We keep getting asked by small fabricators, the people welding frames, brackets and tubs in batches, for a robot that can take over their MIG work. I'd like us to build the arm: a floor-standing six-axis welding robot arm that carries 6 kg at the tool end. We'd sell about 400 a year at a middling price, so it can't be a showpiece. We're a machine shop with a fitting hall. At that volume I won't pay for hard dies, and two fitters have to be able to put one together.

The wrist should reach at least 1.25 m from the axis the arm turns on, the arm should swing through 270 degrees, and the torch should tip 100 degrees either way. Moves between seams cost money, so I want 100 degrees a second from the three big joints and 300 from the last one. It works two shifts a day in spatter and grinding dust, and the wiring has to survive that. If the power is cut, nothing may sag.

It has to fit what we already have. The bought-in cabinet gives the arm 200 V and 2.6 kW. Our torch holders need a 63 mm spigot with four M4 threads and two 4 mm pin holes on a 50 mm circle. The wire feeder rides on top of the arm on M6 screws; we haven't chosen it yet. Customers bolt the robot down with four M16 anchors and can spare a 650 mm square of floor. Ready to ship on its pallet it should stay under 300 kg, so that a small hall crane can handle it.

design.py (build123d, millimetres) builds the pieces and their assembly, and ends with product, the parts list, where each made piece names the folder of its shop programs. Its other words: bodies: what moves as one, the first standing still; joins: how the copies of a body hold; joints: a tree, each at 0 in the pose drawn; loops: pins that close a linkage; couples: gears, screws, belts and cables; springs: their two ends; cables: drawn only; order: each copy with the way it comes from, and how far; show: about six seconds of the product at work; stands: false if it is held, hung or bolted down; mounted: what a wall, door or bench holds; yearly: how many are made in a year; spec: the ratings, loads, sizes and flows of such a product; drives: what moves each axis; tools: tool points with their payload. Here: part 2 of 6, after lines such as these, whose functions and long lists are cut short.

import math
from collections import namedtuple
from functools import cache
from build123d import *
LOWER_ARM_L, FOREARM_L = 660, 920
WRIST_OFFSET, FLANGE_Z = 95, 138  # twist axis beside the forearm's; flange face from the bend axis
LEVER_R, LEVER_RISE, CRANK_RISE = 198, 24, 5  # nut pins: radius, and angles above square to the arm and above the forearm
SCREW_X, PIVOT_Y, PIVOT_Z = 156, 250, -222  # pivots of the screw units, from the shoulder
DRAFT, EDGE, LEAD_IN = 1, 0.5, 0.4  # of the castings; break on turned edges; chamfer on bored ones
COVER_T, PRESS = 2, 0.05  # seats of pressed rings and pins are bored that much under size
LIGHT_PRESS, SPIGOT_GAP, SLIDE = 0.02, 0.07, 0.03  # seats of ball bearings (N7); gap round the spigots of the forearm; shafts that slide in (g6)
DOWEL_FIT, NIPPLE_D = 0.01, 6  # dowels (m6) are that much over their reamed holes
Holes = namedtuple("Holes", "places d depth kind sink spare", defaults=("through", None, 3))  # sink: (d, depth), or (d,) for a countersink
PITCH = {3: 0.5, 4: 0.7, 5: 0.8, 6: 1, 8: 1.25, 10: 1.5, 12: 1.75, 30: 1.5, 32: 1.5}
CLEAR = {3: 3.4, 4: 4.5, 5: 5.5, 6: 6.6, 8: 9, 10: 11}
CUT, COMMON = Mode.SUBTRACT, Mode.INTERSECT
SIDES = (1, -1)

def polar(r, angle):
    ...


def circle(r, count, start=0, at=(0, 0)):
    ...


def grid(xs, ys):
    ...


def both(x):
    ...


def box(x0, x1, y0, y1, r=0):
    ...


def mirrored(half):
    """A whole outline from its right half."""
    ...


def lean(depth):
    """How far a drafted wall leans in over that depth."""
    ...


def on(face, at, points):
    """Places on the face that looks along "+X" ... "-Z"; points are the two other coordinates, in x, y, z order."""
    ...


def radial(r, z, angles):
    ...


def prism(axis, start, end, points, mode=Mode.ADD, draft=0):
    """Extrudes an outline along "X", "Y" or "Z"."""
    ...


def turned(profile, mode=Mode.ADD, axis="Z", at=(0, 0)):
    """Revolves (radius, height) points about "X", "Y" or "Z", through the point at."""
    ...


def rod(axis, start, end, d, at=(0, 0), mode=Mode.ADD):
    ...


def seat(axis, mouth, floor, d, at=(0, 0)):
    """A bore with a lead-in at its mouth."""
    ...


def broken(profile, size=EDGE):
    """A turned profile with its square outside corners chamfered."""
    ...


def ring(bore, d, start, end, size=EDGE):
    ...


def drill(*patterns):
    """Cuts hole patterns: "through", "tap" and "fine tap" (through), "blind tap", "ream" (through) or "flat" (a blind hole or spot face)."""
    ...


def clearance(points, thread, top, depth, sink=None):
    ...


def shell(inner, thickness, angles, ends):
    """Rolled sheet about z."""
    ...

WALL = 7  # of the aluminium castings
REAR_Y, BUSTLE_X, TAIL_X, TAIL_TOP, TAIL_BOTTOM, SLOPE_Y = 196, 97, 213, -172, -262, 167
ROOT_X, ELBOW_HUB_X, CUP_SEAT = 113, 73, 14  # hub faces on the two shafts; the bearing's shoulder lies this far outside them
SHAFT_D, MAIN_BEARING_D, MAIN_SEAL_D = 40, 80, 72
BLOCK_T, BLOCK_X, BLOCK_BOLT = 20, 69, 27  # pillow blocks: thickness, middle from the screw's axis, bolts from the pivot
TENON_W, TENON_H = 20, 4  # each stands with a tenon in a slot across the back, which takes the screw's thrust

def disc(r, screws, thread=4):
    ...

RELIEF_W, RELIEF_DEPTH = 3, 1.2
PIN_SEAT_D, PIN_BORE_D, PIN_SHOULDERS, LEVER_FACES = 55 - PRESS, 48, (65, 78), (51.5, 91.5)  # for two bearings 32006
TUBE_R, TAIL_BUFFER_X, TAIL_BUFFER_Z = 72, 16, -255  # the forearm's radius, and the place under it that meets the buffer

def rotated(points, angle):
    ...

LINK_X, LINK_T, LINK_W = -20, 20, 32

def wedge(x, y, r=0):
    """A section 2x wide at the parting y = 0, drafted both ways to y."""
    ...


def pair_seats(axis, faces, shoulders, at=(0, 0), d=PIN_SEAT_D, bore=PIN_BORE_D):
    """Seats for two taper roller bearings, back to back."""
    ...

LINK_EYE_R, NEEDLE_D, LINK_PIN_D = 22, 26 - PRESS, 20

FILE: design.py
# ---------------------------------------------------------------- screw units (z along the screw from its pivot, y to the back)
MOTOR_FACE, BRACKET_FLANGE_T, BRACKET_FLANGE_W, BRACKET_R, BRACKET_X, BRACKET_TOP = -92, 16, 134, 41, 58, 38
BRACKET_PAD_Z = -72  # its sides are faced down to here
CUFF_D, CUFF_L = 70, 8  # seats of the bellows
CUFF_GROOVE_W, CUFF_GROOVE_R = 3, CUFF_D / 2 - 0.8  # a band clamp holds each cuff's bead in a groove
THRUST_SEAT_D, THRUST_BORE_D = 47 - PRESS, 41
SCREW_SHOULDER, SCREW_END, TOP_BEARING_Z, THRUST_SHOULDERS = 30, 586, 610, (7.25, 14.75)  # bearings 30204 and 6004
JOURNAL_D, TOP_BEARING_B = 20, 12
MOTOR_PILOT_D, MOTOR_PILOT_L, MOTOR_BOLTS = 110, 4, circle(80, 4, 45)
ROCKER_PIN_D, ROCKER_PIN_L, ROCKER_PIN_IN = 20, 45, 33
SPINE_Y, SPINE_T, SPINE_X, SPINE_LIP, SPINE_FOOT, SPINE_TAB, SPINE_BEND_R = 68, 4, 38, 50, -60, 603, 4
SPINE_BOLTS = grid(both(14), (-45, 5))
# The shoulder's nut runs from 164 to 445 and the elbow's from 167 to 393. Just beyond it trips a switch, and then a urethane tube that rides on it meets the bracket or the cap seat,
# neither of which turns. 46 J from full speed press a tube in by 9 to 16, with 11 kN at most. The cap seat hands that through a thrust bearing 51105 (39 kN) to a sleeve
# that is locked on the screw's end, so the spine takes none of it and the motor backs off freely
SWITCH_Z = {"shoulder": (121, 490), "elbow": (121, 440)}
LOWER_CONTACT, UPPER_CONTACT, STOP_TUBE = 162, {"shoulder": 452, "elbow": 402}, (30, 54)
STOP_BEARING_Z, TOP_BEARING_D = SCREW_END + 7, 42
STOP_BEARING_BORE = 25  # bore of the shaft washer
STOP_BEARING_OD = 42  # outside diameter of the housing washer
STOP_BEARING_H = 11  # height
STOP_BEARING_HB = 26  # bore of the housing washer, clear of the shaft
STOP_BEARING_R = 0.6  # smallest corner radius of the washers
STOP_BEARING_BALL = 6.35  # ball diameter
STOP_BEARING_N = 14  # balls
STOP_SLEEVE = broken([(JOURNAL_D / 2 + 0.01, SCREW_END), (STOP_BEARING_BORE / 2 + 0.005, SCREW_END), (STOP_BEARING_BORE / 2 + 0.005, STOP_BEARING_Z + STOP_BEARING_H), (19, STOP_BEARING_Z + STOP_BEARING_H),
                      (19, TOP_BEARING_Z - 1), (13, TOP_BEARING_Z - 1), (13, TOP_BEARING_Z), (JOURNAL_D / 2 + 0.01, TOP_BEARING_Z)])
STOP_WASHER_T = 6  # it bridges the bracket's bore
STOP_WASHER = ring(27, STOP_TUBE[1], 0, STOP_WASHER_T)
THRUST_NIPPLE = [(0, sum(THRUST_SHOULDERS) / 2)]  # between the two bearings
LIMIT_SWITCHES = grid([0], sorted({*SWITCH_Z["shoulder"], *SWITCH_Z["elbow"]}))
KEY_HOLES = [p for s, face in zip(SIDES, ("+X", "-X")) for p in on(face, s * BRACKET_X, [(-13, -44)])]  # a hexagon key reaches the coupling's clamp screw here
CAP_R, CAP_T, CAP_TOP, CAP_SCREWS, SEAT_BOLTS = 46, 2, 680, (-90, 30, 150), circle(39.5, 4, 45)
BRACKET_HOLES = {
    "motor": Holes(on("-Z", MOTOR_FACE, MOTOR_BOLTS), 8, BRACKET_FLANGE_T, "tap"),
    "plugs": Holes(KEY_HOLES, 8, 10, "blind tap"),
    "for the key": Holes(KEY_HOLES, 8 - PITCH[8], 34),
    "spine": Holes(on("+Y", SPINE_Y, SPINE_BOLTS), 6, 14, "blind tap"),
    "nipple": Holes(on("+Y", SPINE_Y, THRUST_NIPPLE), NIPPLE_D, 8, "blind tap"),
    "grease way": Holes(on("+Y", SPINE_Y, THRUST_NIPPLE), NIPPLE_D - PITCH[NIPPLE_D], SPINE_Y - 19),
    "breather": Holes(on("+Y", BRACKET_R + 0.4, [(0, BRACKET_TOP - 6.5)]), 8, 19, "tap"),  # the bellows breathe through a filter as they warm and cool
    "pins": Holes(on("+X", BRACKET_X, [(0, 0)]) + on("-X", -BRACKET_X, [(0, 0)]), ROCKER_PIN_D - DOWEL_FIT, BRACKET_X - ROCKER_PIN_IN, "flat"),  # a light press; the pivot caps keep the pins in
}


def cuff_groove(start):
    """The groove in the middle of a bellows' seat, from its lower to its upper side."""
    return start + (CUFF_L - CUFF_GROOVE_W) / 2, start + (CUFF_L + CUFF_GROOVE_W) / 2


def cut_cuff_grooves(*starts):
    for start in starts:
        turned(box(CUFF_GROOVE_R, CUFF_D / 2 + 1, *cuff_groove(start)), CUT)


@cache
def bracket_casting():
    low, top, half = MOTOR_FACE - 2.5, BRACKET_TOP + CUFF_L + 2.5, BRACKET_FLANGE_W / 2
    with BuildPart() as casting:
        prism("Z", low, MOTOR_FACE + BRACKET_FLANGE_T, box(-half, half, -half, half, 10), draft=DRAFT)
        turned([(0, low), (BRACKET_R + lean(top - low), low), (BRACKET_R, top), (0, top)])
        prism("Z", low, 22, box(*both(-BRACKET_X - 4), -21, 21, 5), draft=DRAFT)
        prism("Z", low, 18, box(-25, 25, 0, SPINE_Y + 4, 5), draft=DRAFT)
    return casting.part


@cache
def bracket_core():
    with BuildPart() as core:
        turned([(0, MOTOR_FACE - 25), (29, MOTOR_FACE - 25), (30, MOTOR_FACE - 2.5), (30, -22, 4), (18, -10), (18, 50), (17, 70), (0, 70)])
    return core.part


def make_screw_bracket():
    casting, core = bracket_casting(), bracket_core()
    with BuildPart() as bracket:
        add(casting)
        add(core, mode=CUT)
        prism("Z", MOTOR_FACE - 5, MOTOR_FACE, box(-80, 80, -80, 80), CUT)
        turned([(0, BRACKET_TOP + CUFF_L), (CUFF_D / 2, BRACKET_TOP + CUFF_L), (CUFF_D / 2, BRACKET_TOP), (50, BRACKET_TOP), (50, 60), (0, 60)], CUT)
        seat("Z", MOTOR_FACE, MOTOR_FACE + MOTOR_PILOT_L, MOTOR_PILOT_D)
        cut_cuff_grooves(BRACKET_TOP)
        pair_seats("Z", (MOTOR_FACE, BRACKET_TOP + CUFF_L), THRUST_SHOULDERS, d=THRUST_SEAT_D, bore=THRUST_BORE_D)
        for s in SIDES:
            prism("X", s * BRACKET_X, s * (BRACKET_X + 8), box(-30, 30, BRACKET_PAD_Z, 30), CUT)
        prism("Y", SPINE_Y, SPINE_Y + 8, box(-35, 35, -100, 30), CUT)
        drill(*BRACKET_HOLES.values())
    return bracket.part


SPINE_LIP_TOP, SPINE_RING_D = SPINE_TAB - 14, CUFF_D + 1.5  # the cap seat finds its place on the bearings before it and the spine's foot are screwed down
SPINE_HOLES = {
    "foot": Holes(on("+Y", SPINE_Y + SPINE_T, SPINE_BOLTS), CLEAR[6], SPINE_T),
    "nipple": Holes(on("+Y", SPINE_Y + SPINE_T, THRUST_NIPPLE), 12, SPINE_T),
    "switches": Holes(on("+Y", SPINE_Y + SPINE_T, LIMIT_SWITCHES), 8, SPINE_T, "fine tap"),
    "seat": Holes(on("+Z", SPINE_TAB + SPINE_T, SEAT_BOLTS), 4, SPINE_T, "tap"),
}


def make_spine():
    """A channel, with its web bent over at the top into a ring that carries the cap."""
    t, r, back, top = SPINE_T, SPINE_BEND_R, SPINE_Y + SPINE_T, SPINE_TAB + SPINE_T
    web = SPINE_X - t - r
    with BuildPart() as spine:
        prism("Z", SPINE_FOOT, SPINE_LIP_TOP, mirrored([(SPINE_X, back, r + t), (SPINE_X, SPINE_LIP), (SPINE_X - t, SPINE_LIP), (SPINE_X - t, SPINE_Y, r)]))
        prism("X", -web, web, [(SPINE_Y, SPINE_LIP_TOP), (back, SPINE_LIP_TOP), (back, top, r + t), (0, top), (0, SPINE_TAB), (SPINE_Y, SPINE_TAB, r)])
        rod("Z", SPINE_TAB, top, 2 * CAP_R)
        rod("Z", SPINE_TAB, top, SPINE_RING_D, mode=CUT)
        drill(*SPINE_HOLES.values())
    return spine.part


SEAT_Z, SEAT_TOP, SEAT_R, CAP_SCREW_Z = SPINE_TAB + SPINE_T, 623, CAP_R - CAP_T - 0.1, 614
CAP_SEAT = broken([(13.5, SCREW_END), (STOP_TUBE[1] / 2, SCREW_END), (STOP_TUBE[1] / 2, SPINE_TAB - CUFF_L), (CUFF_D / 2, SPINE_TAB - CUFF_L), (CUFF_D / 2, SEAT_Z), (SEAT_R, SEAT_Z), (SEAT_R, SEAT_TOP),
                   (TOP_BEARING_D / 2, SEAT_TOP), (TOP_BEARING_D / 2, STOP_BEARING_Z), (13.5, STOP_BEARING_Z)])
STOP_BEARING_ROOM, STOP_BEARING_ROOM_H = STOP_BEARING_OD + 1, 5  # the thrust bearing's washer floats sideways
CAP_SEAT_HOLES = {"bolts": Holes(on("+Z", SEAT_TOP, SEAT_BOLTS), 5, SEAT_TOP - SEAT_Z), "cap": Holes(radial(SEAT_R, CAP_SCREW_Z, CAP_SCREWS), 4, 8, "blind tap")}
CAP_HOLES = Holes(radial(CAP_R, CAP_SCREW_Z, CAP_SCREWS), CLEAR[4], CAP_T + 1)


def make_cap_seat():
    with BuildPart() as seat:
        turned(CAP_SEAT)
        rod("Z", STOP_BEARING_Z, STOP_BEARING_Z + STOP_BEARING_ROOM_H, STOP_BEARING_ROOM, mode=CUT)
        cut_cuff_grooves(SPINE_TAB - CUFF_L)
        drill(*CAP_SEAT_HOLES.values())
    return seat.part


def cup(r, rim, floor, corner):
    """A spun cup, CAP_T thick."""
    inner = floor + math.copysign(CAP_T, rim - floor)
    return [(0, floor), (r, floor, corner), (r, rim), (r - CAP_T, rim), (r - CAP_T, inner, corner - CAP_T), (0, inner)]


SCREW_CAP = (CAP_R, SEAT_Z + 0.5, CAP_TOP, 6)


def make_screw_cap():
    with BuildPart() as cap:
        turned(cup(*SCREW_CAP))
        drill(CAP_HOLES)
    return cap.part


COLLAR_R, COLLAR_H, COLLAR_FLAT, NUT_D, NUT_SEAT_Z, COLLAR_PIN_D = 46, 42, 42, 40, 30, 30
NUT_PORT_ANGLE, NUT_FLANGE_R, NUT_FLANGE_T = 22.5, 31, 12  # DIN 69051 flange, with its grease port between two screws
NUT_BOLTS, NUT_PORT_Z, NUT_TOP = [polar(25.5, a) for a in (0, 45, 135, 180, 225, 315)], NUT_SEAT_Z + NUT_FLANGE_T / 2, NUT_SEAT_Z + NUT_FLANGE_T
COLLAR = broken([(14, -COLLAR_H - CUFF_L), (CUFF_D / 2, -COLLAR_H - CUFF_L), (CUFF_D / 2, -COLLAR_H), (COLLAR_R, -COLLAR_H), (COLLAR_R, COLLAR_H), (CUFF_D / 2, COLLAR_H), (CUFF_D / 2, COLLAR_H + CUFF_L),
                 (NUT_FLANGE_R + 1, COLLAR_H + CUFF_L), (NUT_FLANGE_R + 1, NUT_SEAT_Z), (NUT_D / 2, NUT_SEAT_Z), (NUT_D / 2, -COLLAR_H - 2), (14, -COLLAR_H - 2)])
COLLAR_HOLES = Holes(on("+Z", NUT_SEAT_Z, NUT_BOLTS), 6, 11, "blind tap", spare=2)  # one of them ends over the pin's seat
COLLAR_PORT = Holes(radial(COLLAR_R, NUT_PORT_Z, [NUT_PORT_ANGLE]), 9, COLLAR_R - NUT_FLANGE_R)
COLLAR_SPOT_D = 44
AIR_WAYS, AIR_WAY_D = [polar(28.5, a + 12 * s) for a in both(90) for s in SIDES], 5  # one bellows takes in the 0.7 litre that the other gives up, past the nut's flats, at 0.2 kPa
COLLAR_AIR_WAYS = [Holes(on(face, z, AIR_WAYS), AIR_WAY_D, (NUT_SEAT_Z + COLLAR_H + CUFF_L) / 2) for face, z in (("+Z", NUT_SEAT_Z), ("-Z", -COLLAR_H - CUFF_L))]
STOP_SEAT_Z = NUT_TOP + 10  # a plate on the nut, with a spigot for the upper tube
STOP_SEAT = broken([(13.5, NUT_TOP), (NUT_FLANGE_R + 0.8, NUT_TOP), (NUT_FLANGE_R + 0.8, STOP_SEAT_Z), (STOP_TUBE[0] / 2 + 0.4, STOP_SEAT_Z), (STOP_TUBE[0] / 2 + 0.4, STOP_SEAT_Z + 8), (13.5, STOP_SEAT_Z + 8)])
STOP_SEAT_HOLES = clearance(NUT_BOLTS, 6, STOP_SEAT_Z, STOP_SEAT_Z - NUT_TOP, (10.5, 6.2))
STOP_SEAT_AIR_WAYS = Holes(on("+Z", STOP_SEAT_Z, AIR_WAYS), AIR_WAY_D, STOP_SEAT_Z - NUT_TOP)
LOWER_STOP_L = LOWER_CONTACT - COLLAR_H - BRACKET_TOP - 2 * CUFF_L - STOP_WASHER_T
UPPER_STOP_L = {axis: SCREW_END - STOP_SEAT_Z - travel for axis, travel in UPPER_CONTACT.items()}


def make_stop_seat():
    with BuildPart() as plate:
        turned(STOP_SEAT)
        drill(STOP_SEAT_HOLES, STOP_SEAT_AIR_WAYS)
    return plate.part


def make_stop_sleeve():
    with BuildPart() as sleeve:
        turned(STOP_SLEEVE)
    return sleeve.part


def make_stop_washer():
    with BuildPart() as washer:
        turned(STOP_WASHER)
    return washer.part


def make_collar():
    with BuildPart() as collar:
        turned(COLLAR)
        rod("X", -COLLAR_R, -COLLAR_FLAT, COLLAR_SPOT_D, mode=CUT)
        seat("X", -COLLAR_FLAT, 0, COLLAR_PIN_D)
        cut_cuff_grooves(COLLAR_H, -COLLAR_H - CUFF_L)
        drill(COLLAR_HOLES, COLLAR_PORT, *COLLAR_AIR_WAYS)
    return collar.part


# The nut pins (z from the collar's flat toward the arm)
# The journal leaves its flange with a fillet, which a chamfered ring bridges. There the screw's peak of 4.7 kN gives 170 MPa, and the buffer's 11 kN give 390
PIN_ROOT, SEAL_RING_T = SCREW_X - COLLAR_FLAT, 0.3
PIN_D, PIN_FLANGE_D, PIN_FILLET, PIN_BEARING_T, BACKING_T = 30, 42, 3, 17, 5
PIN_SHOULDER, PIN_THREAD, PIN_END = PIN_ROOT - PIN_SHOULDERS[1] - PIN_BEARING_T - SEAL_RING_T - BACKING_T, PIN_ROOT - PIN_SHOULDERS[0] + PIN_BEARING_T - 1, 76
BACKING_RING = broken([(PIN_D / 2 + PIN_FILLET + 0.2, 0), (PIN_FLANGE_D / 2, 0), (PIN_FLANGE_D / 2, BACKING_T), (PIN_D / 2 + 0.05, BACKING_T), (PIN_D / 2 + 0.05, PIN_FILLET + 0.15)])
PIN_EYE = (PIN_ROOT + LINK_X - LINK_T / 2 - 0.3, PIN_ROOT + LINK_X + LINK_T / 2 + 0.3)
PIN_STEM = [(0, -20), (COLLAR_PIN_D / 2 + 0.03, -20), (COLLAR_PIN_D / 2 + 0.03, 0), (PIN_FLANGE_D / 2, 0), (PIN_FLANGE_D / 2, PIN_SHOULDER), (PIN_D / 2, PIN_SHOULDER, PIN_FILLET)]
PIN_RELIEF = [(PIN_D / 2 - depth, PIN_THREAD - back) for depth, back in ((0, RELIEF_W), (RELIEF_DEPTH, RELIEF_W), (RELIEF_DEPTH, 0), (0, 0))]  # M30 x 1.5
LEVER_PIN_END = [(PIN_D / 2, PIN_END), (0, PIN_END)]
CRANK_PIN_END = [(PIN_D / 2, PIN_END), (11.5, PIN_END), (11.5, PIN_EYE[0]), (LINK_PIN_D / 2, PIN_EYE[0]), (LINK_PIN_D / 2, PIN_EYE[1]), (0, PIN_EYE[1])]
CRANK_PIN_HOLE = Holes(on("+Z", PIN_EYE[1], [(0, 0)]), 8, 16, "blind tap")


def nut_pin(end):
    profile = broken([*PIN_STEM, *end])
    k = next(i for i, p in enumerate(profile) if p == PIN_STEM[-1]) + 1
    return [*profile[:k], *PIN_RELIEF, *profile[k:]]


def make_lever_pin():
    with BuildPart() as pin:
        turned(nut_pin(LEVER_PIN_END))
    return pin.part


def make_crank_pin():
    with BuildPart() as pin:
        turned(nut_pin(CRANK_PIN_END))
        drill(CRANK_PIN_HOLE)
    return pin.part


def make_backing_ring():
    with BuildPart() as part:
        turned(BACKING_RING)
    return part.part


BLOCK_BACK, BLOCK_H, BLOCK_SEAT = 34, 39, 2
BLOCK_FOOT = REAR_Y - PIVOT_Y
PILLOW_BLOCK = [(BLOCK_FOOT - TENON_H, -BLOCK_H), (BLOCK_BACK, -BLOCK_H, 4), (BLOCK_BACK, BLOCK_H, 4), (BLOCK_FOOT - TENON_H, BLOCK_H)]
PIVOT_CAP_R, PIVOT_CAP_T, PIVOT_SCREWS = 32, 6, circle(23, 2)
PILLOW_BLOCK_HOLES = {
    "bolts": Holes(on("+X", BLOCK_BACK, grid(both(BLOCK_BOLT), [0])), CLEAR[8], BLOCK_BACK - BLOCK_FOOT, "through", (14.5, BLOCK_BACK - BLOCK_SEAT)),
    "cap": Holes(on("+Z", BLOCK_T / 2, PIVOT_SCREWS), 4, BLOCK_T, "tap"),
}
PIVOT_CAP = ring(0, 2 * PIVOT_CAP_R, 0, PIVOT_CAP_T, 1)
PIVOT_CAP_HOLES = clearance(PIVOT_SCREWS, 4, PIVOT_CAP_T, PIVOT_CAP_T, (8.5, 2.5))


def make_pillow_block():
    with BuildPart() as block:
        prism("Z", *both(-BLOCK_T / 2), PILLOW_BLOCK)
        for s in SIDES:
            prism("Z", *both(-BLOCK_T / 2), box(BLOCK_FOOT - TENON_H, BLOCK_FOOT, s * (TENON_W - SLIDE) / 2, s * BLOCK_H), CUT)
        seat("Z", *both(BLOCK_T / 2), NEEDLE_D)
        drill(*PILLOW_BLOCK_HOLES.values())
    return block.part


def make_pivot_cap():
    with BuildPart() as cap:
        turned(PIVOT_CAP)
        drill(PIVOT_CAP_HOLES)
    return cap.part


# ---------------------------------------------------------------- forearm (z forward from the elbow, y up)
TUBE_REAR, JOINT_Z, JOINT_R, JOINT_BACK, JOINT_FRONT, JOINT_SPIGOT = -287, 241, 86, 228, 256, 4
PAD_Y, FEEDER_SCREWS, JOINT_BOLTS = 75, grid([0], (81, -56, -142, -266)), circle(79, 6)
LINK_AT = tuple(-v for v in reversed(polar(LEVER_R, -CRANK_RISE)))  # y, z of the link's pin
LINK_PIN, LINK_SPOT_X, LINK_SLOT = (-60, 20), -64, (LINK_X - 15, LINK_X + 15)
# The pin slides through the first boss, is a light press in the second, and has a circlip (DIN 472) behind it. The link runs between two thrust washers on faced pads,
# so the gap at its switch stays within 1.2 +- 0.2
LINK_WAY_D, CIRCLIP_GROOVE_D, CIRCLIP_GROOVE_W = LINK_PIN_D + 0.02, 21, 1.1
THRUST_WASHER_T, LINK_PLAY, LINK_PAD_D, LINK_PAD_STOCK = 1, 0.1, 26, 2
LINK_FACES = [LINK_X + s * (LINK_T / 2 + LINK_PLAY + THRUST_WASHER_T) for s in SIDES]
ELBOW_BARREL_D = 56  # it joins the two hubs, so that the stack between the elbow's nuts is solid
REAR_SCREWS = circle(68.5, 4, 45)
TAIL_PAD, POST_W = box(-2, TAIL_BUFFER_X + 16, TAIL_BUFFER_Z - 20, TAIL_BUFFER_Z + 20, 4), 10  # the flat that meets the buffer, and a post across the tube over it
ENTRY_Y, ENTRY_PAD, ENTRY_SCREW = -77, box(-33, 33, -32, 128, 12), [(0, 114)]  # the rim round the cables' way in
JOINT_DOWEL = [polar(79, 90)]
HOUSING_R, HOUSING_END = 73, 521
ELBOW_HOUSING_HOLES = {
    "joint": Holes(on("+Z", JOINT_Z, JOINT_BOLTS), 6, JOINT_Z - JOINT_BACK + 2, "tap"),
    "rear": Holes(on("-Z", TUBE_REAR, REAR_SCREWS), 3, 8, "blind tap"),
    "feeder": Holes(on("+Y", PAD_Y, FEEDER_SCREWS), 6, 10.5, "tap"),
    "entry": Holes(on("-Y", ENTRY_Y, ENTRY_SCREW), 6, 12, "tap"),
    "dowel": Holes(on("+Z", JOINT_Z, JOINT_DOWEL), 6, 8, "flat"),
    "pin": Holes(on("-X", -TUBE_R, [LINK_AT]), LINK_PIN_D - DOWEL_FIT, LINK_PIN[1] + TUBE_R, "flat", (30, TUBE_R + LINK_SPOT_X)),
}


@cache
def elbow_housing_casting():
    with BuildPart() as hubs:
        rod("X", -80, 80, 76)
        prism("Z", -40, 40, wedge(ELBOW_HUB_X + 3, 40), COMMON)
    with BuildPart() as casting:
        turned([(0, TUBE_REAR - 3.5), (TUBE_R - 9, TUBE_REAR - 3.5), (TUBE_R, TUBE_REAR - 2), (TUBE_R, JOINT_BACK - 1.5, 5), (JOINT_R, JOINT_BACK, 2),
                (JOINT_R, JOINT_Z + 2), (TUBE_R - 9, JOINT_Z + 4.5), (0, JOINT_Z + 4.5)])
        add(hubs.part)
        prism("Y", -56, -TUBE_R - 0.2, TAIL_PAD, draft=DRAFT)
        prism("Y", -56, ENTRY_Y, ENTRY_PAD, draft=5)
        prism("Y", 62, PAD_Y + 2.5, box(-20, 20, -282, 98, 8), draft=5)  # pad for the wire feeder
    return casting.part


@cache
def elbow_housing_core():
    r = TUBE_R - WALL
    with BuildPart() as core:
        turned([(0, TUBE_REAR - 42), (r, TUBE_REAR - 34), (r, JOINT_Z + 34), (0, JOINT_Z + 42)])
        rod("X", *both(-TUBE_R), ELBOW_BARREL_D, mode=CUT)
        for s, face in zip(SIDES, LINK_FACES):
            rod("X", s * 45, s * TUBE_R, 64, mode=CUT)
            rod("X", face + 3 * s, s * TUBE_R, 38, LINK_AT, CUT)
            rod("X", face - s * LINK_PAD_STOCK, face + 3 * s, LINK_PAD_D, LINK_AT, CUT)
        prism("Y", -TUBE_R, TUBE_R, box(TAIL_BUFFER_X - POST_W / 2, TAIL_BUFFER_X + POST_W / 2, TAIL_BUFFER_Z - 12, TAIL_BUFFER_Z + 12, 4), CUT)
        prism("Y", -30, -92, box(*LINK_SLOT, TUBE_REAR - 20, -40, 8), draft=DRAFT)  # slot for the link
        prism("Y", -30, -92, box(-26, 26, -25, 95, 15), draft=DRAFT)  # the cables come in here
        turned([(0, -104), (SHAFT_D / 2 - 4, -100), (SHAFT_D / 2 - 4, 100), (0, 104)], axis="X")
    return core.part

def make_elbow_housing():
    casting, core = elbow_housing_casting(), elbow_housing_core()
    with BuildPart() as housing:
        add(casting)
        add(core, mode=CUT)
        rod("Z", TUBE_REAR - 10, TUBE_REAR, 200, mode=CUT)
        rod("Z", JOINT_Z, JOINT_Z + 10, 200, mode=CUT)
        seat("Z", JOINT_Z, JOINT_Z - JOINT_SPIGOT - 0.5, 2 * HOUSING_R)
        for s in SIDES:
            rod("X", s * ELBOW_HUB_X, s * (ELBOW_HUB_X + 10), 80, mode=CUT)
        seat("X", *both(-ELBOW_HUB_X), SHAFT_D)
        prism("Y", PAD_Y, PAD_Y + 10, box(-30, 30, -290, 110), CUT)
        drill(*ELBOW_HOUSING_HOLES.values())
        rod("X", LINK_SPOT_X, LINK_X, LINK_WAY_D, LINK_AT, CUT)
        rod("X", *LINK_FACES, LINK_PAD_D + 3, LINK_AT, CUT)
        rod("X", LINK_PIN[0] - CIRCLIP_GROOVE_W, LINK_PIN[0], CIRCLIP_GROOVE_D, LINK_AT, CUT)
    return housing.part


def make_rear_cover():
    with BuildPart() as sheet:
        disc(TUBE_R, REAR_SCREWS, 3)
        prism("Z", 0, COVER_T, box(*LINK_SLOT, -90, -20, 4), CUT)
    return sheet.part


# The roll drive: a spur pair into a hollow strain wave unit
WEB_Z, ROLL_SEAT_Z, ROLL_UNIT_D, CASE_R, CASE_Z, CASE_FLOOR, HOUSING_MOUTH_R = 464, 474, 90, 66, 410, 8, 67.5
ROLL_OUTPUT_Z, ROLL_INPUT_Z = ROLL_SEAT_Z + 21, ROLL_SEAT_Z - 33.5
SPUR_MODULE, PINION_TEETH, GEAR_TEETH, SPUR_W, BACKLASH = 1, 24, 48, 10, 0.06
ROLL_MOTOR_AT = (0, SPUR_MODULE * (PINION_TEETH + GEAR_TEETH) / 2)
SMALL_PILOT_D, SMALL_SHAFT_D, SMALL_MOTOR_PCD = 22, 8, 38  # of the roll and bend motors
CASE_BOLTS, ROLL_UNIT_BOLTS = circle(61.5, 4, 45), circle(51, 12)
CASE_PORT = radial(HOUSING_R, WEB_Z - 11, [180])  # greases the spur pair
LUG_X, LUG_Y, LUG_Z, PLUG_Z, PLUG_ANGLE = 36, 75, 473, 328, -27
ROLL_STOP_R, ROLL_STOP_T, ROLL_STOP_FOOT, ROLL_STOP_BOLTS = 61.7, 8, 6, both(9)  # its tooth meets two screw heads under the hub at 153 degrees
ROLL_STOP = mirrored([(13.5, 0), (13.5, ROLL_STOP_FOOT), (4.5, ROLL_STOP_FOOT, 0.8), (4.5, 17.5, 1)])
ROLL_STOP_HOLES = Holes(on("+Y", ROLL_STOP_FOOT, grid(ROLL_STOP_BOLTS, [ROLL_STOP_T / 2])), CLEAR[4], ROLL_STOP_FOOT)
ROLL_HOUSING_HOLES = {
    "joint": clearance(JOINT_BOLTS, 6, JOINT_FRONT, JOINT_FRONT - JOINT_Z),
    "unit": Holes(on("+Z", ROLL_SEAT_Z, ROLL_UNIT_BOLTS), 4, ROLL_SEAT_Z - WEB_Z, "tap"),
    "case": clearance(CASE_BOLTS, 4, ROLL_SEAT_Z, ROLL_SEAT_Z - WEB_Z),
    "stop": Holes(on("+Z", ROLL_SEAT_Z, grid(ROLL_STOP_BOLTS, [-ROLL_STOP_R])), 4, ROLL_SEAT_Z - WEB_Z, "tap"),
    "vent": Holes(radial(HOUSING_R, PLUG_Z, [PLUG_ANGLE]), 4, 6, "tap"),
    "nipple": Holes(CASE_PORT, NIPPLE_D, HOUSING_R - CASE_R + 0.5, "tap"),
    "dowel": Holes(on("-Z", JOINT_Z, JOINT_DOWEL), 6, 8, "flat"),
}
ROLL_HOUSING_REAR = [(HOUSING_R - WALL, JOINT_Z - JOINT_SPIGOT), (HOUSING_R - SPIGOT_GAP - EDGE, JOINT_Z - JOINT_SPIGOT), (HOUSING_R - SPIGOT_GAP, JOINT_Z - JOINT_SPIGOT + EDGE),
                     (HOUSING_R - SPIGOT_GAP, JOINT_Z), (JOINT_R + 1, JOINT_Z)]


@cache
def roll_housing_casting():
    rear = JOINT_Z - JOINT_SPIGOT - 2
    with BuildPart() as casting:
        turned([(0, rear - 2), (HOUSING_R - 7, rear - 2), (JOINT_R, rear + 1), (JOINT_R, JOINT_FRONT + 1.5), (HOUSING_R, JOINT_FRONT + 3), (HOUSING_R, HOUSING_END + 2),
                (HOUSING_R - 9, HOUSING_END + 3.5), (0, HOUSING_END + 3.5)])
        prism("Y", 55, LUG_Y, box(*both(-LUG_X - 0.5), LUG_Z, HOUSING_END + 1.9, 1.5), draft=DRAFT)
        prism("Y", -62, -HOUSING_R - 6, box(-20, 20, JOINT_FRONT + 6, JOINT_FRONT + 72, 6), draft=10)  # pad on the underside, in front of the flange
    return casting.part


@cache
def roll_housing_core():
    r, web = HOUSING_MOUTH_R, ROLL_UNIT_D / 2 - 2.5
    with BuildPart() as core:
        turned([(0, JOINT_Z - 44), (r, JOINT_Z - 36), (r, WEB_Z - 22), (CASE_R - 2.5, WEB_Z - 14), (CASE_R - 2.5, WEB_Z - 2.5), (web, WEB_Z - 2.5), (web, ROLL_SEAT_Z + 2.5), (r - 2.5, ROLL_SEAT_Z + 2.5),
                (r - 2.5, HOUSING_END + 30), (0, HOUSING_END + 38)])
    return core.part


def make_roll_housing():
    casting, core = roll_housing_casting(), roll_housing_core()
    with BuildPart() as housing:
        add(casting)
        add(core, mode=CUT)
        turned([(0, JOINT_Z - 15), (0, JOINT_Z - JOINT_SPIGOT), *ROLL_HOUSING_REAR[1:], (JOINT_R + 1, JOINT_Z - 15)], CUT)
        turned(box(HOUSING_R + 0.5, JOINT_R + 1, JOINT_FRONT, JOINT_FRONT + 5), CUT)
        rod("Z", HOUSING_END, HOUSING_END + 10, 200, mode=CUT)
        rod("Z", WEB_Z - 25, WEB_Z, 2 * CASE_R, mode=CUT)
        seat("Z", HOUSING_END, ROLL_SEAT_Z, 2 * HOUSING_MOUTH_R)
        seat("Z", ROLL_SEAT_Z, WEB_Z, ROLL_UNIT_D)
        drill(*ROLL_HOUSING_HOLES.values())
    return housing.part


def make_roll_stop():
    with BuildPart() as stop:
        prism("Z", 0, ROLL_STOP_T, ROLL_STOP)
        drill(ROLL_STOP_HOLES)
    return stop.part


CASE_BORE, CASE_SEAL_D, CASE_SEAL_B = 34, 40, 7  # the guard tube runs in a lip seal in the floor, which keeps the grease from the cables
CASE_SEAL_Z = CASE_Z + CASE_FLOOR - CASE_SEAL_B
GEAR_CASE = broken([(CASE_BORE / 2, CASE_Z), (CASE_R - 0.02, CASE_Z), (CASE_R - 0.02, WEB_Z), (56, WEB_Z), (56, CASE_Z + CASE_FLOOR), (CASE_SEAL_D / 2, CASE_Z + CASE_FLOOR),
                    (CASE_SEAL_D / 2, CASE_SEAL_Z), (CASE_BORE / 2, CASE_SEAL_Z)])
GEAR_CASE_HOLES = {
    "rim": Holes(on("+Z", WEB_Z, CASE_BOLTS), 4, 12, "blind tap"),
    "pilot": Holes(on("-Z", CASE_Z, [ROLL_MOTOR_AT]), SMALL_PILOT_D, CASE_FLOOR, "ream"),
    "grease way": Holes([p * Pos(0, 0, CASE_R - HOUSING_R) for p in CASE_PORT], 5, 10.5),
    "motor": Holes(on("-Z", CASE_Z, circle(SMALL_MOTOR_PCD / 2, 4, 45, ROLL_MOTOR_AT)), CLEAR[3], CASE_FLOOR),
}
ROLL_GEAR = broken([(13, -SPUR_W), (SPUR_MODULE * (GEAR_TEETH / 2 + 1), -SPUR_W), (SPUR_MODULE * (GEAR_TEETH / 2 + 1), 0), (14.48, 0), (14.48, 3), (13, 3)], 0.3)
ROLL_GEAR_HOLES = Holes(on("-Z", -SPUR_W, circle(17.75, 6)), CLEAR[3], SPUR_W)
PINION_HUB_R, PINION_HUB_L = 9, 10
ROLL_PINION = broken([(SMALL_SHAFT_D / 2, -SPUR_W - PINION_HUB_L), (PINION_HUB_R, -SPUR_W - PINION_HUB_L), (PINION_HUB_R, -SPUR_W), (SPUR_MODULE * (PINION_TEETH / 2 + 1), -SPUR_W),
                      (SPUR_MODULE * (PINION_TEETH / 2 + 1), 0), (SMALL_SHAFT_D / 2, 0)], 0.3)
ROLL_PINION_HOLE = Holes(radial(PINION_HUB_R, -SPUR_W - PINION_HUB_L / 2, [0]), 4, PINION_HUB_R - SMALL_SHAFT_D / 2 + 0.5, "tap")


def flank(module, teeth, backlash):
    """Radius and half angle of an involute tooth (20 degrees), from root to tip."""
    pitch = module * teeth / 2
    base = pitch * math.cos(math.radians(20))
    involute = lambda r: math.tan(a := math.acos(min(base / r, 1))) - a
    radii = [pitch + module * k for k in (-1.25, -0.75, -0.35, 0, 0.5, 1)]
    return [(r, (math.pi * module / 2 - backlash) / (2 * pitch) + involute(pitch) - involute(r)) for r in radii]


def spur_teeth(teeth):
    """Cuts the gaps of a spur gear, with a tooth on +x."""
    side = [(r * math.cos(math.pi / teeth - a), r * math.sin(math.pi / teeth - a)) for r, a in flank(SPUR_MODULE, teeth, BACKLASH)]
    out = (side[-1][0] + 0.3, side[-1][1])
    with BuildSketch() as gap:
        with BuildLine():
            Spline(*side)
            Polyline(side[-1], out, (out[0], 0))
            Line(side[0], (side[0][0], 0))
            mirror(about=Plane.XZ)
        make_face()
    with BuildSketch() as gaps:
        with PolarLocations(0, teeth, 180 / teeth):
            add(gap.sketch)
    extrude(gaps.sketch, SPUR_W, dir=(0, 0, -1), mode=CUT)


def make_gear_case():
    with BuildPart() as case:
        turned(GEAR_CASE)
        drill(*GEAR_CASE_HOLES.values())
    return case.part


def make_roll_gear():
    with BuildPart() as gear:
        turned(ROLL_GEAR)
        spur_teeth(GEAR_TEETH)
        drill(ROLL_GEAR_HOLES)
    return gear.part


def make_roll_pinion():
    with BuildPart() as pinion:
        turned(ROLL_PINION)
        spur_teeth(PINION_TEETH)
        drill(ROLL_PINION_HOLE)
    return pinion.part


# ---------------------------------------------------------------- rolling front of the forearm (x along the bend axis)
ROLL_FACE, ROLL_FLANGE_Z, ROLL_FLANGE_R, ROLL_TUBE_R, ROLL_PILOT_R = 515, 526, 67, 53.5, 47
FRONT_R, FRONT_BACK, RING_Z, NECK_Z, NECK_FLANGE_Z, NECK_PILOT_R = 62, 683, 703, 713, 732, 44
ROLL_BOLTS, FRONT_BOLTS, ROLL_DOGS = circle(60, 6), circle(57, 4, 45), [polar(60.5, 90 + 18 * s) for s in SIDES]
CONDUIT_R, CONDUIT_ANGLE, CONDUIT_D, CONDUIT_WALL, GROOVE_W = 60, -98, 11, 1, 12
CONDUIT_AT, CONDUIT_RUN = polar(CONDUIT_R, CONDUIT_ANGLE), (556, 903)
CONDUIT_BEND_R, CONDUIT_BEND, CONDUIT_TAIL = 22, 60, 17  # its rear end turns in through a slot in the roll tube
CONDUIT_MOUTH = Pos(CONDUIT_AT[0], CONDUIT_AT[1] + CONDUIT_BEND_R, CONDUIT_RUN[0]) * Rot(CONDUIT_BEND, 0, 0) * Pos(0, -CONDUIT_BEND_R, -CONDUIT_TAIL)
CONDUIT_SLOT = (CONDUIT_RUN[0] - 22.5, CONDUIT_RUN[0] - 4)
ROLL_DOWEL, NECK_DOWELS = [polar(60, 210)], [polar(57, a) for a in (58, -18)]
ROLL_GUARD_D, ROLL_GUARD_BORE, ROLL_GUARD, ROLL_GUARD_LEAD = 25, 22, (CASE_SEAL_Z, 505), (0.8, 2)  # its tapered end opens the seal's lip; the other is faced, and a shoulder in the hub sets it square
WRAP_T, WRAP_Z, WRAP_ANGLES, CLIP_ANGLE, CLIP_Z = 1, (533, 617), (-66, 110), -80, 609
WRAP_SCREWS = [p for z in (576, CLIP_Z) for p in radial(ROLL_TUBE_R, z, (WRAP_ANGLES[0] + 8, WRAP_ANGLES[1] - 8))]
TUBE_WINDOW = box(-20, 20, 545, 605, 10)
ROLL_HUB = broken([(ROLL_GUARD_D / 2 + 0.06, ROLL_OUTPUT_Z + 2), (18.5, ROLL_OUTPUT_Z + 2), (18.5, ROLL_OUTPUT_Z), (38.02, ROLL_OUTPUT_Z), (38.02, ROLL_OUTPUT_Z - 2.5), (66, ROLL_OUTPUT_Z - 2.5), (66, ROLL_FACE),
                   (ROLL_PILOT_R - SPIGOT_GAP, ROLL_FACE), (ROLL_PILOT_R - SPIGOT_GAP, ROLL_FACE + 3), (23, ROLL_FACE + 3), (ROLL_GUARD_BORE / 2, ROLL_FACE - 9),
                   (ROLL_GUARD_BORE / 2, ROLL_GUARD[1]), (ROLL_GUARD_D / 2 + 0.06, ROLL_GUARD[1])])
ROLL_HUB_HOLES = {
    "output": clearance(circle(28.5, 12), 4, ROLL_FACE + 3, ROLL_FACE + 3 - ROLL_OUTPUT_Z, (8, 9)),
    "stop": Holes(on("+Z", ROLL_FACE, ROLL_DOGS), 6, ROLL_FACE - ROLL_OUTPUT_Z + 2.5, "tap"),
    "tube": Holes(on("+Z", ROLL_FACE, ROLL_BOLTS), 5, 11, "blind tap"),
    "dowel": Holes(on("+Z", ROLL_FACE, ROLL_DOWEL), 5, 7, "flat"),
}
ROLL_TUBE_HOLES = {
    "rear": Holes(on("-Z", ROLL_FACE, ROLL_BOLTS), CLEAR[5], ROLL_FLANGE_Z - ROLL_FACE),
    "dowel": Holes(on("-Z", ROLL_FACE, ROLL_DOWEL), 5, 7, "flat"),
    "front dowels": Holes(on("+Z", RING_Z, NECK_DOWELS), 4, 8, "flat"),
    "front": Holes(on("+Z", RING_Z, FRONT_BOLTS), 5, 13, "blind tap"),
    "wrap": Holes(WRAP_SCREWS + radial(ROLL_TUBE_R, CLIP_Z, [CLIP_ANGLE]), 4, 6.5, "tap"),
}


GROOVE = [CONDUIT_AT, (CONDUIT_AT[0], CONDUIT_AT[1] - 12)]


def groove(start, end):
    """The conduit is laid into it from below."""
    with BuildSketch(Plane.XY.offset(start)) as slot:
        SlotCenterPoint([(a + b) / 2 for a, b in zip(*GROOVE)], GROOVE[0], GROOVE_W)
    extrude(slot.sketch, end - start, mode=CUT)


def make_roll_hub():
    with BuildPart() as hub:
        turned(ROLL_HUB)
        drill(*ROLL_HUB_HOLES.values())
    return hub.part


@cache
def roll_tube_casting():
    with BuildPart() as casting:
        turned([(0, ROLL_FACE - 4.5), (ROLL_PILOT_R - 4, ROLL_FACE - 4.5), (ROLL_FLANGE_R + 2, ROLL_FACE - 1.6), (ROLL_FLANGE_R + 2, ROLL_FLANGE_Z + 1.4), (ROLL_TUBE_R, ROLL_FLANGE_Z + 3), 
                (ROLL_TUBE_R, FRONT_BACK - 10, 6), (FRONT_R + 2, FRONT_BACK + 2), (FRONT_R + 2, RING_Z + 1.6), (ROLL_PILOT_R - 4, RING_Z + 4), (0, RING_Z + 4)])
    return casting.part


@cache
def roll_tube_core():
    end, r = ROLL_PILOT_R - 2.5, ROLL_TUBE_R - 6
    with BuildPart() as core:
        turned([(0, ROLL_FACE - 35), (end, ROLL_FACE - 29), (end, ROLL_FACE + 7), (r, ROLL_FACE + 13), (r, RING_Z - 13), (end, RING_Z - 7), (end, RING_Z + 29), (0, RING_Z + 35)])
    return core.part


def make_roll_tube():
    casting, core = roll_tube_casting(), roll_tube_core()
    with BuildPart() as tube:
        add(casting)
        add(core, mode=CUT)
        turned([(0, ROLL_FACE), (ROLL_FLANGE_R - EDGE, ROLL_FACE), (ROLL_FLANGE_R, ROLL_FACE + EDGE), (ROLL_FLANGE_R, ROLL_FLANGE_Z), (ROLL_TUBE_R + 0.5, ROLL_FLANGE_Z), (ROLL_TUBE_R + 0.5, 600),
                (FRONT_R, 600), (FRONT_R, RING_Z - EDGE), (FRONT_R - EDGE, RING_Z), (0, RING_Z)], COMMON)
        for face in (ROLL_FACE, RING_Z):
            seat("Z", face, WRAP_Z[1], 2 * ROLL_PILOT_R)
        groove(FRONT_BACK - 12, RING_Z)
        prism("Y", -38, -60, box(CONDUIT_AT[0] - GROOVE_W / 2, CONDUIT_AT[0] + GROOVE_W / 2, CONDUIT_SLOT[0] - GROOVE_W / 2, CONDUIT_SLOT[1] + GROOVE_W / 2, GROOVE_W / 2 - 0.01), CUT)
        prism("X", 35, 60, TUBE_WINDOW, CUT)  # reaches the bend motor's plug
        drill(*ROLL_TUBE_HOLES.values())
    return tube.part


def make_tube_cover():
    with BuildPart() as sheet:
        shell(ROLL_TUBE_R, WRAP_T, WRAP_ANGLES, WRAP_Z)
        drill(Holes([p * Pos(0, 0, WRAP_T) for p in WRAP_SCREWS], CLEAR[4], WRAP_T))
    return sheet.part


def make_conduit():
    with BuildPart() as tube:
        with BuildLine(Plane.YZ.offset(CONDUIT_AT[0])) as path:
            run = Line((CONDUIT_AT[1], CONDUIT_RUN[1]), (CONDUIT_AT[1], CONDUIT_RUN[0]))
            bend = JernArc(run @ 1, run % 1, CONDUIT_BEND_R, CONDUIT_BEND)
            PolarLine(bend @ 1, CONDUIT_TAIL, CONDUIT_BEND - 90)
        with BuildSketch(Plane((*CONDUIT_AT, CONDUIT_RUN[1]))) as section:
            Circle(CONDUIT_D / 2)
            Circle(CONDUIT_D / 2 - CONDUIT_WALL, mode=CUT)
        sweep(section.sketch, path.line)
    return tube.part


def make_roll_guard():
    with BuildPart() as tube:
        (rear, front), r = ROLL_GUARD, ROLL_GUARD_D / 2
        turned([(ROLL_GUARD_BORE / 2, rear), (r - ROLL_GUARD_LEAD[0], rear), (r, rear + ROLL_GUARD_LEAD[1]), (r, front - EDGE), (r - EDGE, front), (ROLL_GUARD_BORE / 2, front)])
    return tube.part


BEND_MOTOR_Z = RING_Z - 3
MOTOR_RING = broken([(SMALL_PILOT_D / 2, BEND_MOTOR_Z), (ROLL_PILOT_R - SPIGOT_GAP, BEND_MOTOR_Z), (ROLL_PILOT_R - SPIGOT_GAP, RING_Z), (FRONT_R, RING_Z), (FRONT_R, NECK_Z), (NECK_PILOT_R - 0.02, NECK_Z),
                     (NECK_PILOT_R - 0.02, NECK_Z + 3), (36, NECK_Z + 3), (36, BEND_MOTOR_Z + 8), (SMALL_PILOT_D / 2, BEND_MOTOR_Z + 8)])
MOTOR_RING_HOLES = {"rim": clearance(FRONT_BOLTS, 5, NECK_Z, NECK_Z - RING_Z), "motor": clearance(circle(SMALL_MOTOR_PCD / 2, 4, 45), 3, BEND_MOTOR_Z + 8, 8),
                    "dowels": Holes(on("+Z", NECK_Z, NECK_DOWELS), 4, NECK_Z - RING_Z, "ream")}


def make_motor_ring():
    with BuildPart() as plate:
        turned(MOTOR_RING)
        groove(RING_Z, NECK_Z)
        drill(*MOTOR_RING_HOLES.values())
    return plate.part


# The bend drive: a shaft and a bevel pair into a hollow strain wave unit
# The socket bottoms on the motor's shaft, which takes the teeth's thrust; the 6201 floats. Shims under pinion and wheel set the mesh, and the pinion is then drilled and pinned
SOCKET_Z, SOCKET_L, SHAFT_BEARING_Z, SHAFT_BEARING_D, BEVEL_HUB_Z, BEVEL_SHIM_T = 710, 20, 858, 32, 868, 0.3
BEVEL_HUB_R, CROSS_PIN_D, CROSS_PIN_Z = 9, 3, BEVEL_HUB_Z + 4.5
BEVEL_MODULE, BEVEL_TEETH, BEVEL_FACE = 1.25, (22, 66), 7
BEND_SHAFT = broken([(SMALL_SHAFT_D / 2, SOCKET_Z), (9, SOCKET_Z), (9, SOCKET_Z + 28), (7.5, SOCKET_Z + 30), (7.5, SHAFT_BEARING_Z), (6.005, SHAFT_BEARING_Z), (6.005, BEVEL_HUB_Z), (5, BEVEL_HUB_Z), (5, BEVEL_HUB_Z + 16),
                     (0, BEVEL_HUB_Z + 16), (0, SOCKET_Z + SOCKET_L), (SMALL_SHAFT_D / 2, SOCKET_Z + SOCKET_L)])
BEND_SHAFT_HOLE = Holes(radial(9, SOCKET_Z + 12, [0]), 4, 5.5, "tap")
CROSS_PIN_HOLE = Holes(radial(5, CROSS_PIN_Z, [0]), CROSS_PIN_D, 10, "ream")
NECK_R, NECK_STEP, NECK_END_R, BARREL_R, BARREL_X, BARREL_BORE, BEND_UNIT_D = 51, (786, 818), 40, 50, (-32, 40), 86, 64
BEND_SEAT_X, BEND_LEDGE_X = 24, 17
BEND_OUTPUT_X, BEND_INPUT_X = BEND_SEAT_X + 20, BEND_SEAT_X - 35.5
BOX_Y, BOX_H, BOX, BOX_POCKET, BOX_DEPTH = -50, 18, box(BARREL_X[0], 0, 897, 939, 15), box(-30, -3, 903, 927, 6), 16
SHIELD_X, SHIELD_T, SHIELD_SEAT_D, COVER_X = -19.5, 1, 87.5, -47  # a disc shuts the gears off from the room that the twist motor's lead is coiled in
NOTCHES = [(-38, box(-45, -21, FOREARM_L - 5, FOREARM_L + 8, 4)), (-45, box(-45, -11, FOREARM_L - 12, FOREARM_L + 8, 4))]  # the cable's way from the box
BEND_COVER = broken([(0, COVER_X), (BARREL_R, COVER_X), (BARREL_R, BARREL_X[0]), (SHIELD_SEAT_D / 2 - 0.05, BARREL_X[0]), (SHIELD_SEAT_D / 2 - 0.05, SHIELD_X - SHIELD_T), (42, SHIELD_X - SHIELD_T),
                     (42, COVER_X + COVER_T, 2), (0, COVER_X + COVER_T)])
COVER_NOTCH, COVER_NOTCH_X, COVER_NOTCH_D = (-38.5, 3), -36, 14
BOX_SCREWS, BEND_COVER_SCREWS = grid((-22, -9), [933]), circle(46.5, 4, 45)
BEND_COVER_HOLES = Holes(on("-Z", COVER_X, BEND_COVER_SCREWS), CLEAR[3], BARREL_X[0] - COVER_X)
NECK_HOLES = {
    "flange": Holes(on("-Z", NECK_Z, FRONT_BOLTS), CLEAR[5], NECK_FLANGE_Z - NECK_Z),
    "unit": Holes(on("+X", BEND_SEAT_X, circle(37, 12, 15, (0, FOREARM_L))), 3, BEND_SEAT_X - BEND_LEDGE_X, "tap"),
    "cover": Holes(on("-X", BARREL_X[0], [(y, z + FOREARM_L) for y, z in BEND_COVER_SCREWS]), 3, 8, "blind tap"),
    "box": Holes(on("-Y", BOX_Y, BOX_SCREWS), 3, 5, "blind tap"),
    "dowels": Holes(on("-Z", NECK_Z, NECK_DOWELS), 4, NECK_FLANGE_Z - NECK_Z, "ream"),
    "grease": Holes(on("+Z", FOREARM_L + BARREL_R, [(-4, 0)]), 6, BARREL_R - BARREL_BORE / 2 + 0.5, "tap"),  # for the bevel pair
}
BOX_HOLES = [Holes(on("-Y", BOX_Y - BOX_H, BOX_SCREWS), CLEAR[3], BOX_H), Holes(on("-Z", 897, [CONDUIT_AT]), CONDUIT_D + 0.1, 9, "flat"),
             Holes(on("+X", 0, [(BOX_Y - 11, FOREARM_L)]), 4, 3.5, "tap")]  # the last takes a hook to draw the cable


def make_bend_shaft():
    with BuildPart() as shaft:
        turned(BEND_SHAFT)
        drill(BEND_SHAFT_HOLE, CROSS_PIN_HOLE)
    return shaft.part


@cache
def wrist_neck_casting():
    low, high = BARREL_X[0] - 2.5, BARREL_X[1] + 2.5
    with BuildPart() as casting:
        turned([(0, NECK_Z - 4.5), (NECK_PILOT_R - 4, NECK_Z - 4.5), (FRONT_R + 2, NECK_Z - 1.6), (FRONT_R + 2, NECK_FLANGE_Z + 1.4), (NECK_R, NECK_FLANGE_Z + 3),
                (NECK_R, NECK_STEP[0], 20), (NECK_END_R, NECK_STEP[1], 20), (NECK_END_R, FOREARM_L - 22), (0, FOREARM_L - 20)])
        turned([(0, low - 2), (27, low - 2), (BARREL_R, low + 0.5), (BARREL_R, high - 0.5), (27, high + 2), (0, high + 2)], axis="X", at=(0, FOREARM_L))
        prism("Y", -35, BOX_Y - 3, box(low + 1.5, 8, 895, 945, 4), draft=DRAFT)
    return casting.part


@cache
def wrist_neck_core():
    wide, narrow = BARREL_BORE / 2 - 2.5, BEND_UNIT_D / 2 - 2.5
    with BuildPart() as core:
        turned([(0, NECK_Z - 34), (NECK_PILOT_R - 2.5, NECK_Z - 29), (NECK_PILOT_R - 2.5, NECK_Z + 8), (NECK_R - 6, NECK_Z + 16), (NECK_R - 6, NECK_STEP[0] - 2, 14), (NECK_END_R - 6, NECK_STEP[1] - 2, 20),
                (NECK_END_R - 6, SHAFT_BEARING_Z - 5, 5), (18, SHAFT_BEARING_Z - 5), (13, SHAFT_BEARING_Z + 1), (13, FOREARM_L - 30), (0, FOREARM_L - 30)])
        turned([(0, -63), (wide, -58), (wide, BEND_LEDGE_X - 2.5), (narrow, BEND_LEDGE_X - 2.5), (narrow, BEND_SEAT_X + 2.5), (wide, BEND_SEAT_X + 2.5),
                (wide, 66), (0, 71)], axis="X", at=(0, FOREARM_L))
    return core.part


def make_wrist_neck():
    casting, core = wrist_neck_casting(), wrist_neck_core()
    with BuildPart() as neck:
        add(casting)
        add(core, mode=CUT)
        turned([(0, NECK_Z - 10), (80, NECK_Z - 10), (80, NECK_FLANGE_Z + 5), (NECK_R + 0.5, NECK_FLANGE_Z + 5), (NECK_R + 0.5, NECK_FLANGE_Z), (FRONT_R, NECK_FLANGE_Z), (FRONT_R, NECK_Z), (0, NECK_Z)], CUT)
        seat("Z", NECK_Z, NECK_Z + 16, 2 * NECK_PILOT_R)
        rod("Z", SHAFT_BEARING_Z - 10, FOREARM_L - 36, SHAFT_BEARING_D, mode=CUT)
        for face, floor, way in zip(BARREL_X, (BEND_LEDGE_X, BEND_SEAT_X), (-1, 1)):
            prism("X", face, face + 10 * way, box(-60, 60, FOREARM_L - 60, FOREARM_L + 60), CUT)
            seat("X", face, floor, BARREL_BORE, (0, FOREARM_L))
        seat("X", BEND_SEAT_X, BEND_LEDGE_X, BEND_UNIT_D, (0, FOREARM_L))
        seat("X", BARREL_X[0], SHIELD_X, SHIELD_SEAT_D, (0, FOREARM_L))
        for floor, notch in NOTCHES:
            prism("Y", BOX_Y - 1, floor, notch, CUT)
        prism("Y", BOX_Y, BOX_Y - 10, box(-40, 20, 885, 955), CUT)
        groove(NECK_Z, NECK_FLANGE_Z)
        drill(*NECK_HOLES.values())
    return neck.part


def make_bend_cover():
    with BuildPart() as lid:
        turned(BEND_COVER)
        rod("Z", COVER_NOTCH_X, SHIELD_X, COVER_NOTCH_D, COVER_NOTCH, CUT)
        drill(BEND_COVER_HOLES)
    return lid.part


def make_gear_shield():
    with BuildPart() as sheet:
        turned(box(BEND_GUARD_D / 2 + 0.3, SHIELD_SEAT_D / 2 - 0.2, 0, SHIELD_T))
    return sheet.part


def make_conduit_box():
    with BuildPart() as case:
        prism("Y", BOX_Y, BOX_Y - BOX_H, BOX)
        prism("Y", BOX_Y, BOX_Y - BOX_DEPTH, BOX_POCKET, CUT)
        drill(*BOX_HOLES)
    return case.part


# ---------------------------------------------------------------- wrist (z along the twist axis from the bend axis, x away from the forearm)
FOOT_X, FOOT_T, FOOT_Y, FOOT_Z = -43, 8, 58, (-34, 54)
FOOT_SCREWS = grid(both(50), (-25, 9, 43))
BEND_PLATE_X, BEND_OUTPUT_D, BEND_GUARD_D, GUARD_WALL = BEND_OUTPUT_X - WRIST_OFFSET, 54, 14, 1
BEND_GUARD, GUARD_SEAT_D = (SHIELD_X - 2 - WRIST_OFFSET, FOOT_X - 1), BEND_GUARD_D + 0.1  # its faced end stands square on a shoulder in the plate
BEND_STOP_R, BEND_STOP_PIN_D, BEND_STOP_AT, BEND_STOP_T = 37.5, 8, 112, 8  # a pin in the plate beds in the ends of a steel arc on the reducer, at that angle
BEND_STOP_BOLTS = [polar(37, a) for a in (-135, -105, -75, -45)]
BEND_STOP_HOLES = clearance(BEND_STOP_BOLTS, 3, BEND_STOP_T, BEND_STOP_T, (6.72,))
FOOT_DOWELS, FOOT_DOWEL_D, FOOT_DOWEL_DEPTH = [(50, -8), (-50, 26)], 5, 6.5  # pressed into the plate; the housing slides on with a hole and a slot that points at it
FOOT_SLOT = [(FOOT_DOWELS[1][0] + y, FOOT_DOWELS[1][1] + z, r) for y, z, r in
             rotated(box(*both(-3.5), *both(-(FOOT_DOWEL_D + SLIDE) / 2), 2), Vector(1, 0).get_signed_angle(Vector(FOOT_DOWELS[1]) - Vector(FOOT_DOWELS[0]), Vector(0, 0, 1)))]
BEND_PLATE = box(*both(-FOOT_Y), *FOOT_Z, 8)
BEND_PLATE_HOLES = {
    "output": Holes(on("+X", FOOT_X, circle(20, 12)), CLEAR[3], FOOT_X - BEND_PLATE_X, "through", (6.2, 3.5)),
    "foot": Holes(on("+X", FOOT_X, FOOT_SCREWS), 5, FOOT_X - BEND_PLATE_X + 2, "tap"),
    "lead": Holes(on("+X", FOOT_X, [(0, 0)]), BEND_GUARD_D - 2 * GUARD_WALL, FOOT_X - BEND_PLATE_X),
    "stop": Holes(on("+X", FOOT_X, [(0, BEND_STOP_R)]), BEND_STOP_PIN_D - LIGHT_PRESS, FOOT_X - BEND_PLATE_X + 2, "ream"),
    "dowels": Holes(on("+X", FOOT_X, FOOT_DOWELS), FOOT_DOWEL_D, FOOT_X - BEND_PLATE_X + 2, "ream"),
}
BODY_R, BODY_REAR, BODY_BORE_R, SPIGOT_Z, DRUM_R, DRUM_Z, DRUM_PILOT_R = 44, -35, 33, -50, 50, (62, 74, 89, 113, 119, 126, 134), 37
LID_X, LID, LID_SCREWS = 38, box(-25, 25, -31, 52, 2), grid(both(19), (-25, 46))
WRIST_CAP, WRIST_CAP_SCREW_Z, WRIST_CAP_SCREWS = (42, BODY_REAR - 0.3, -73, 12), -43, (0, 80, -80)
DRUM_BOLTS = circle(45, 4, 45)
LEAD_WAY_AT, LEAD_WAY_D, LEAD_WAY_Z = (-31, 0), 12, -2  # the twist motor's lead lies in this groove, out to the rear, while the motor's flange passes it
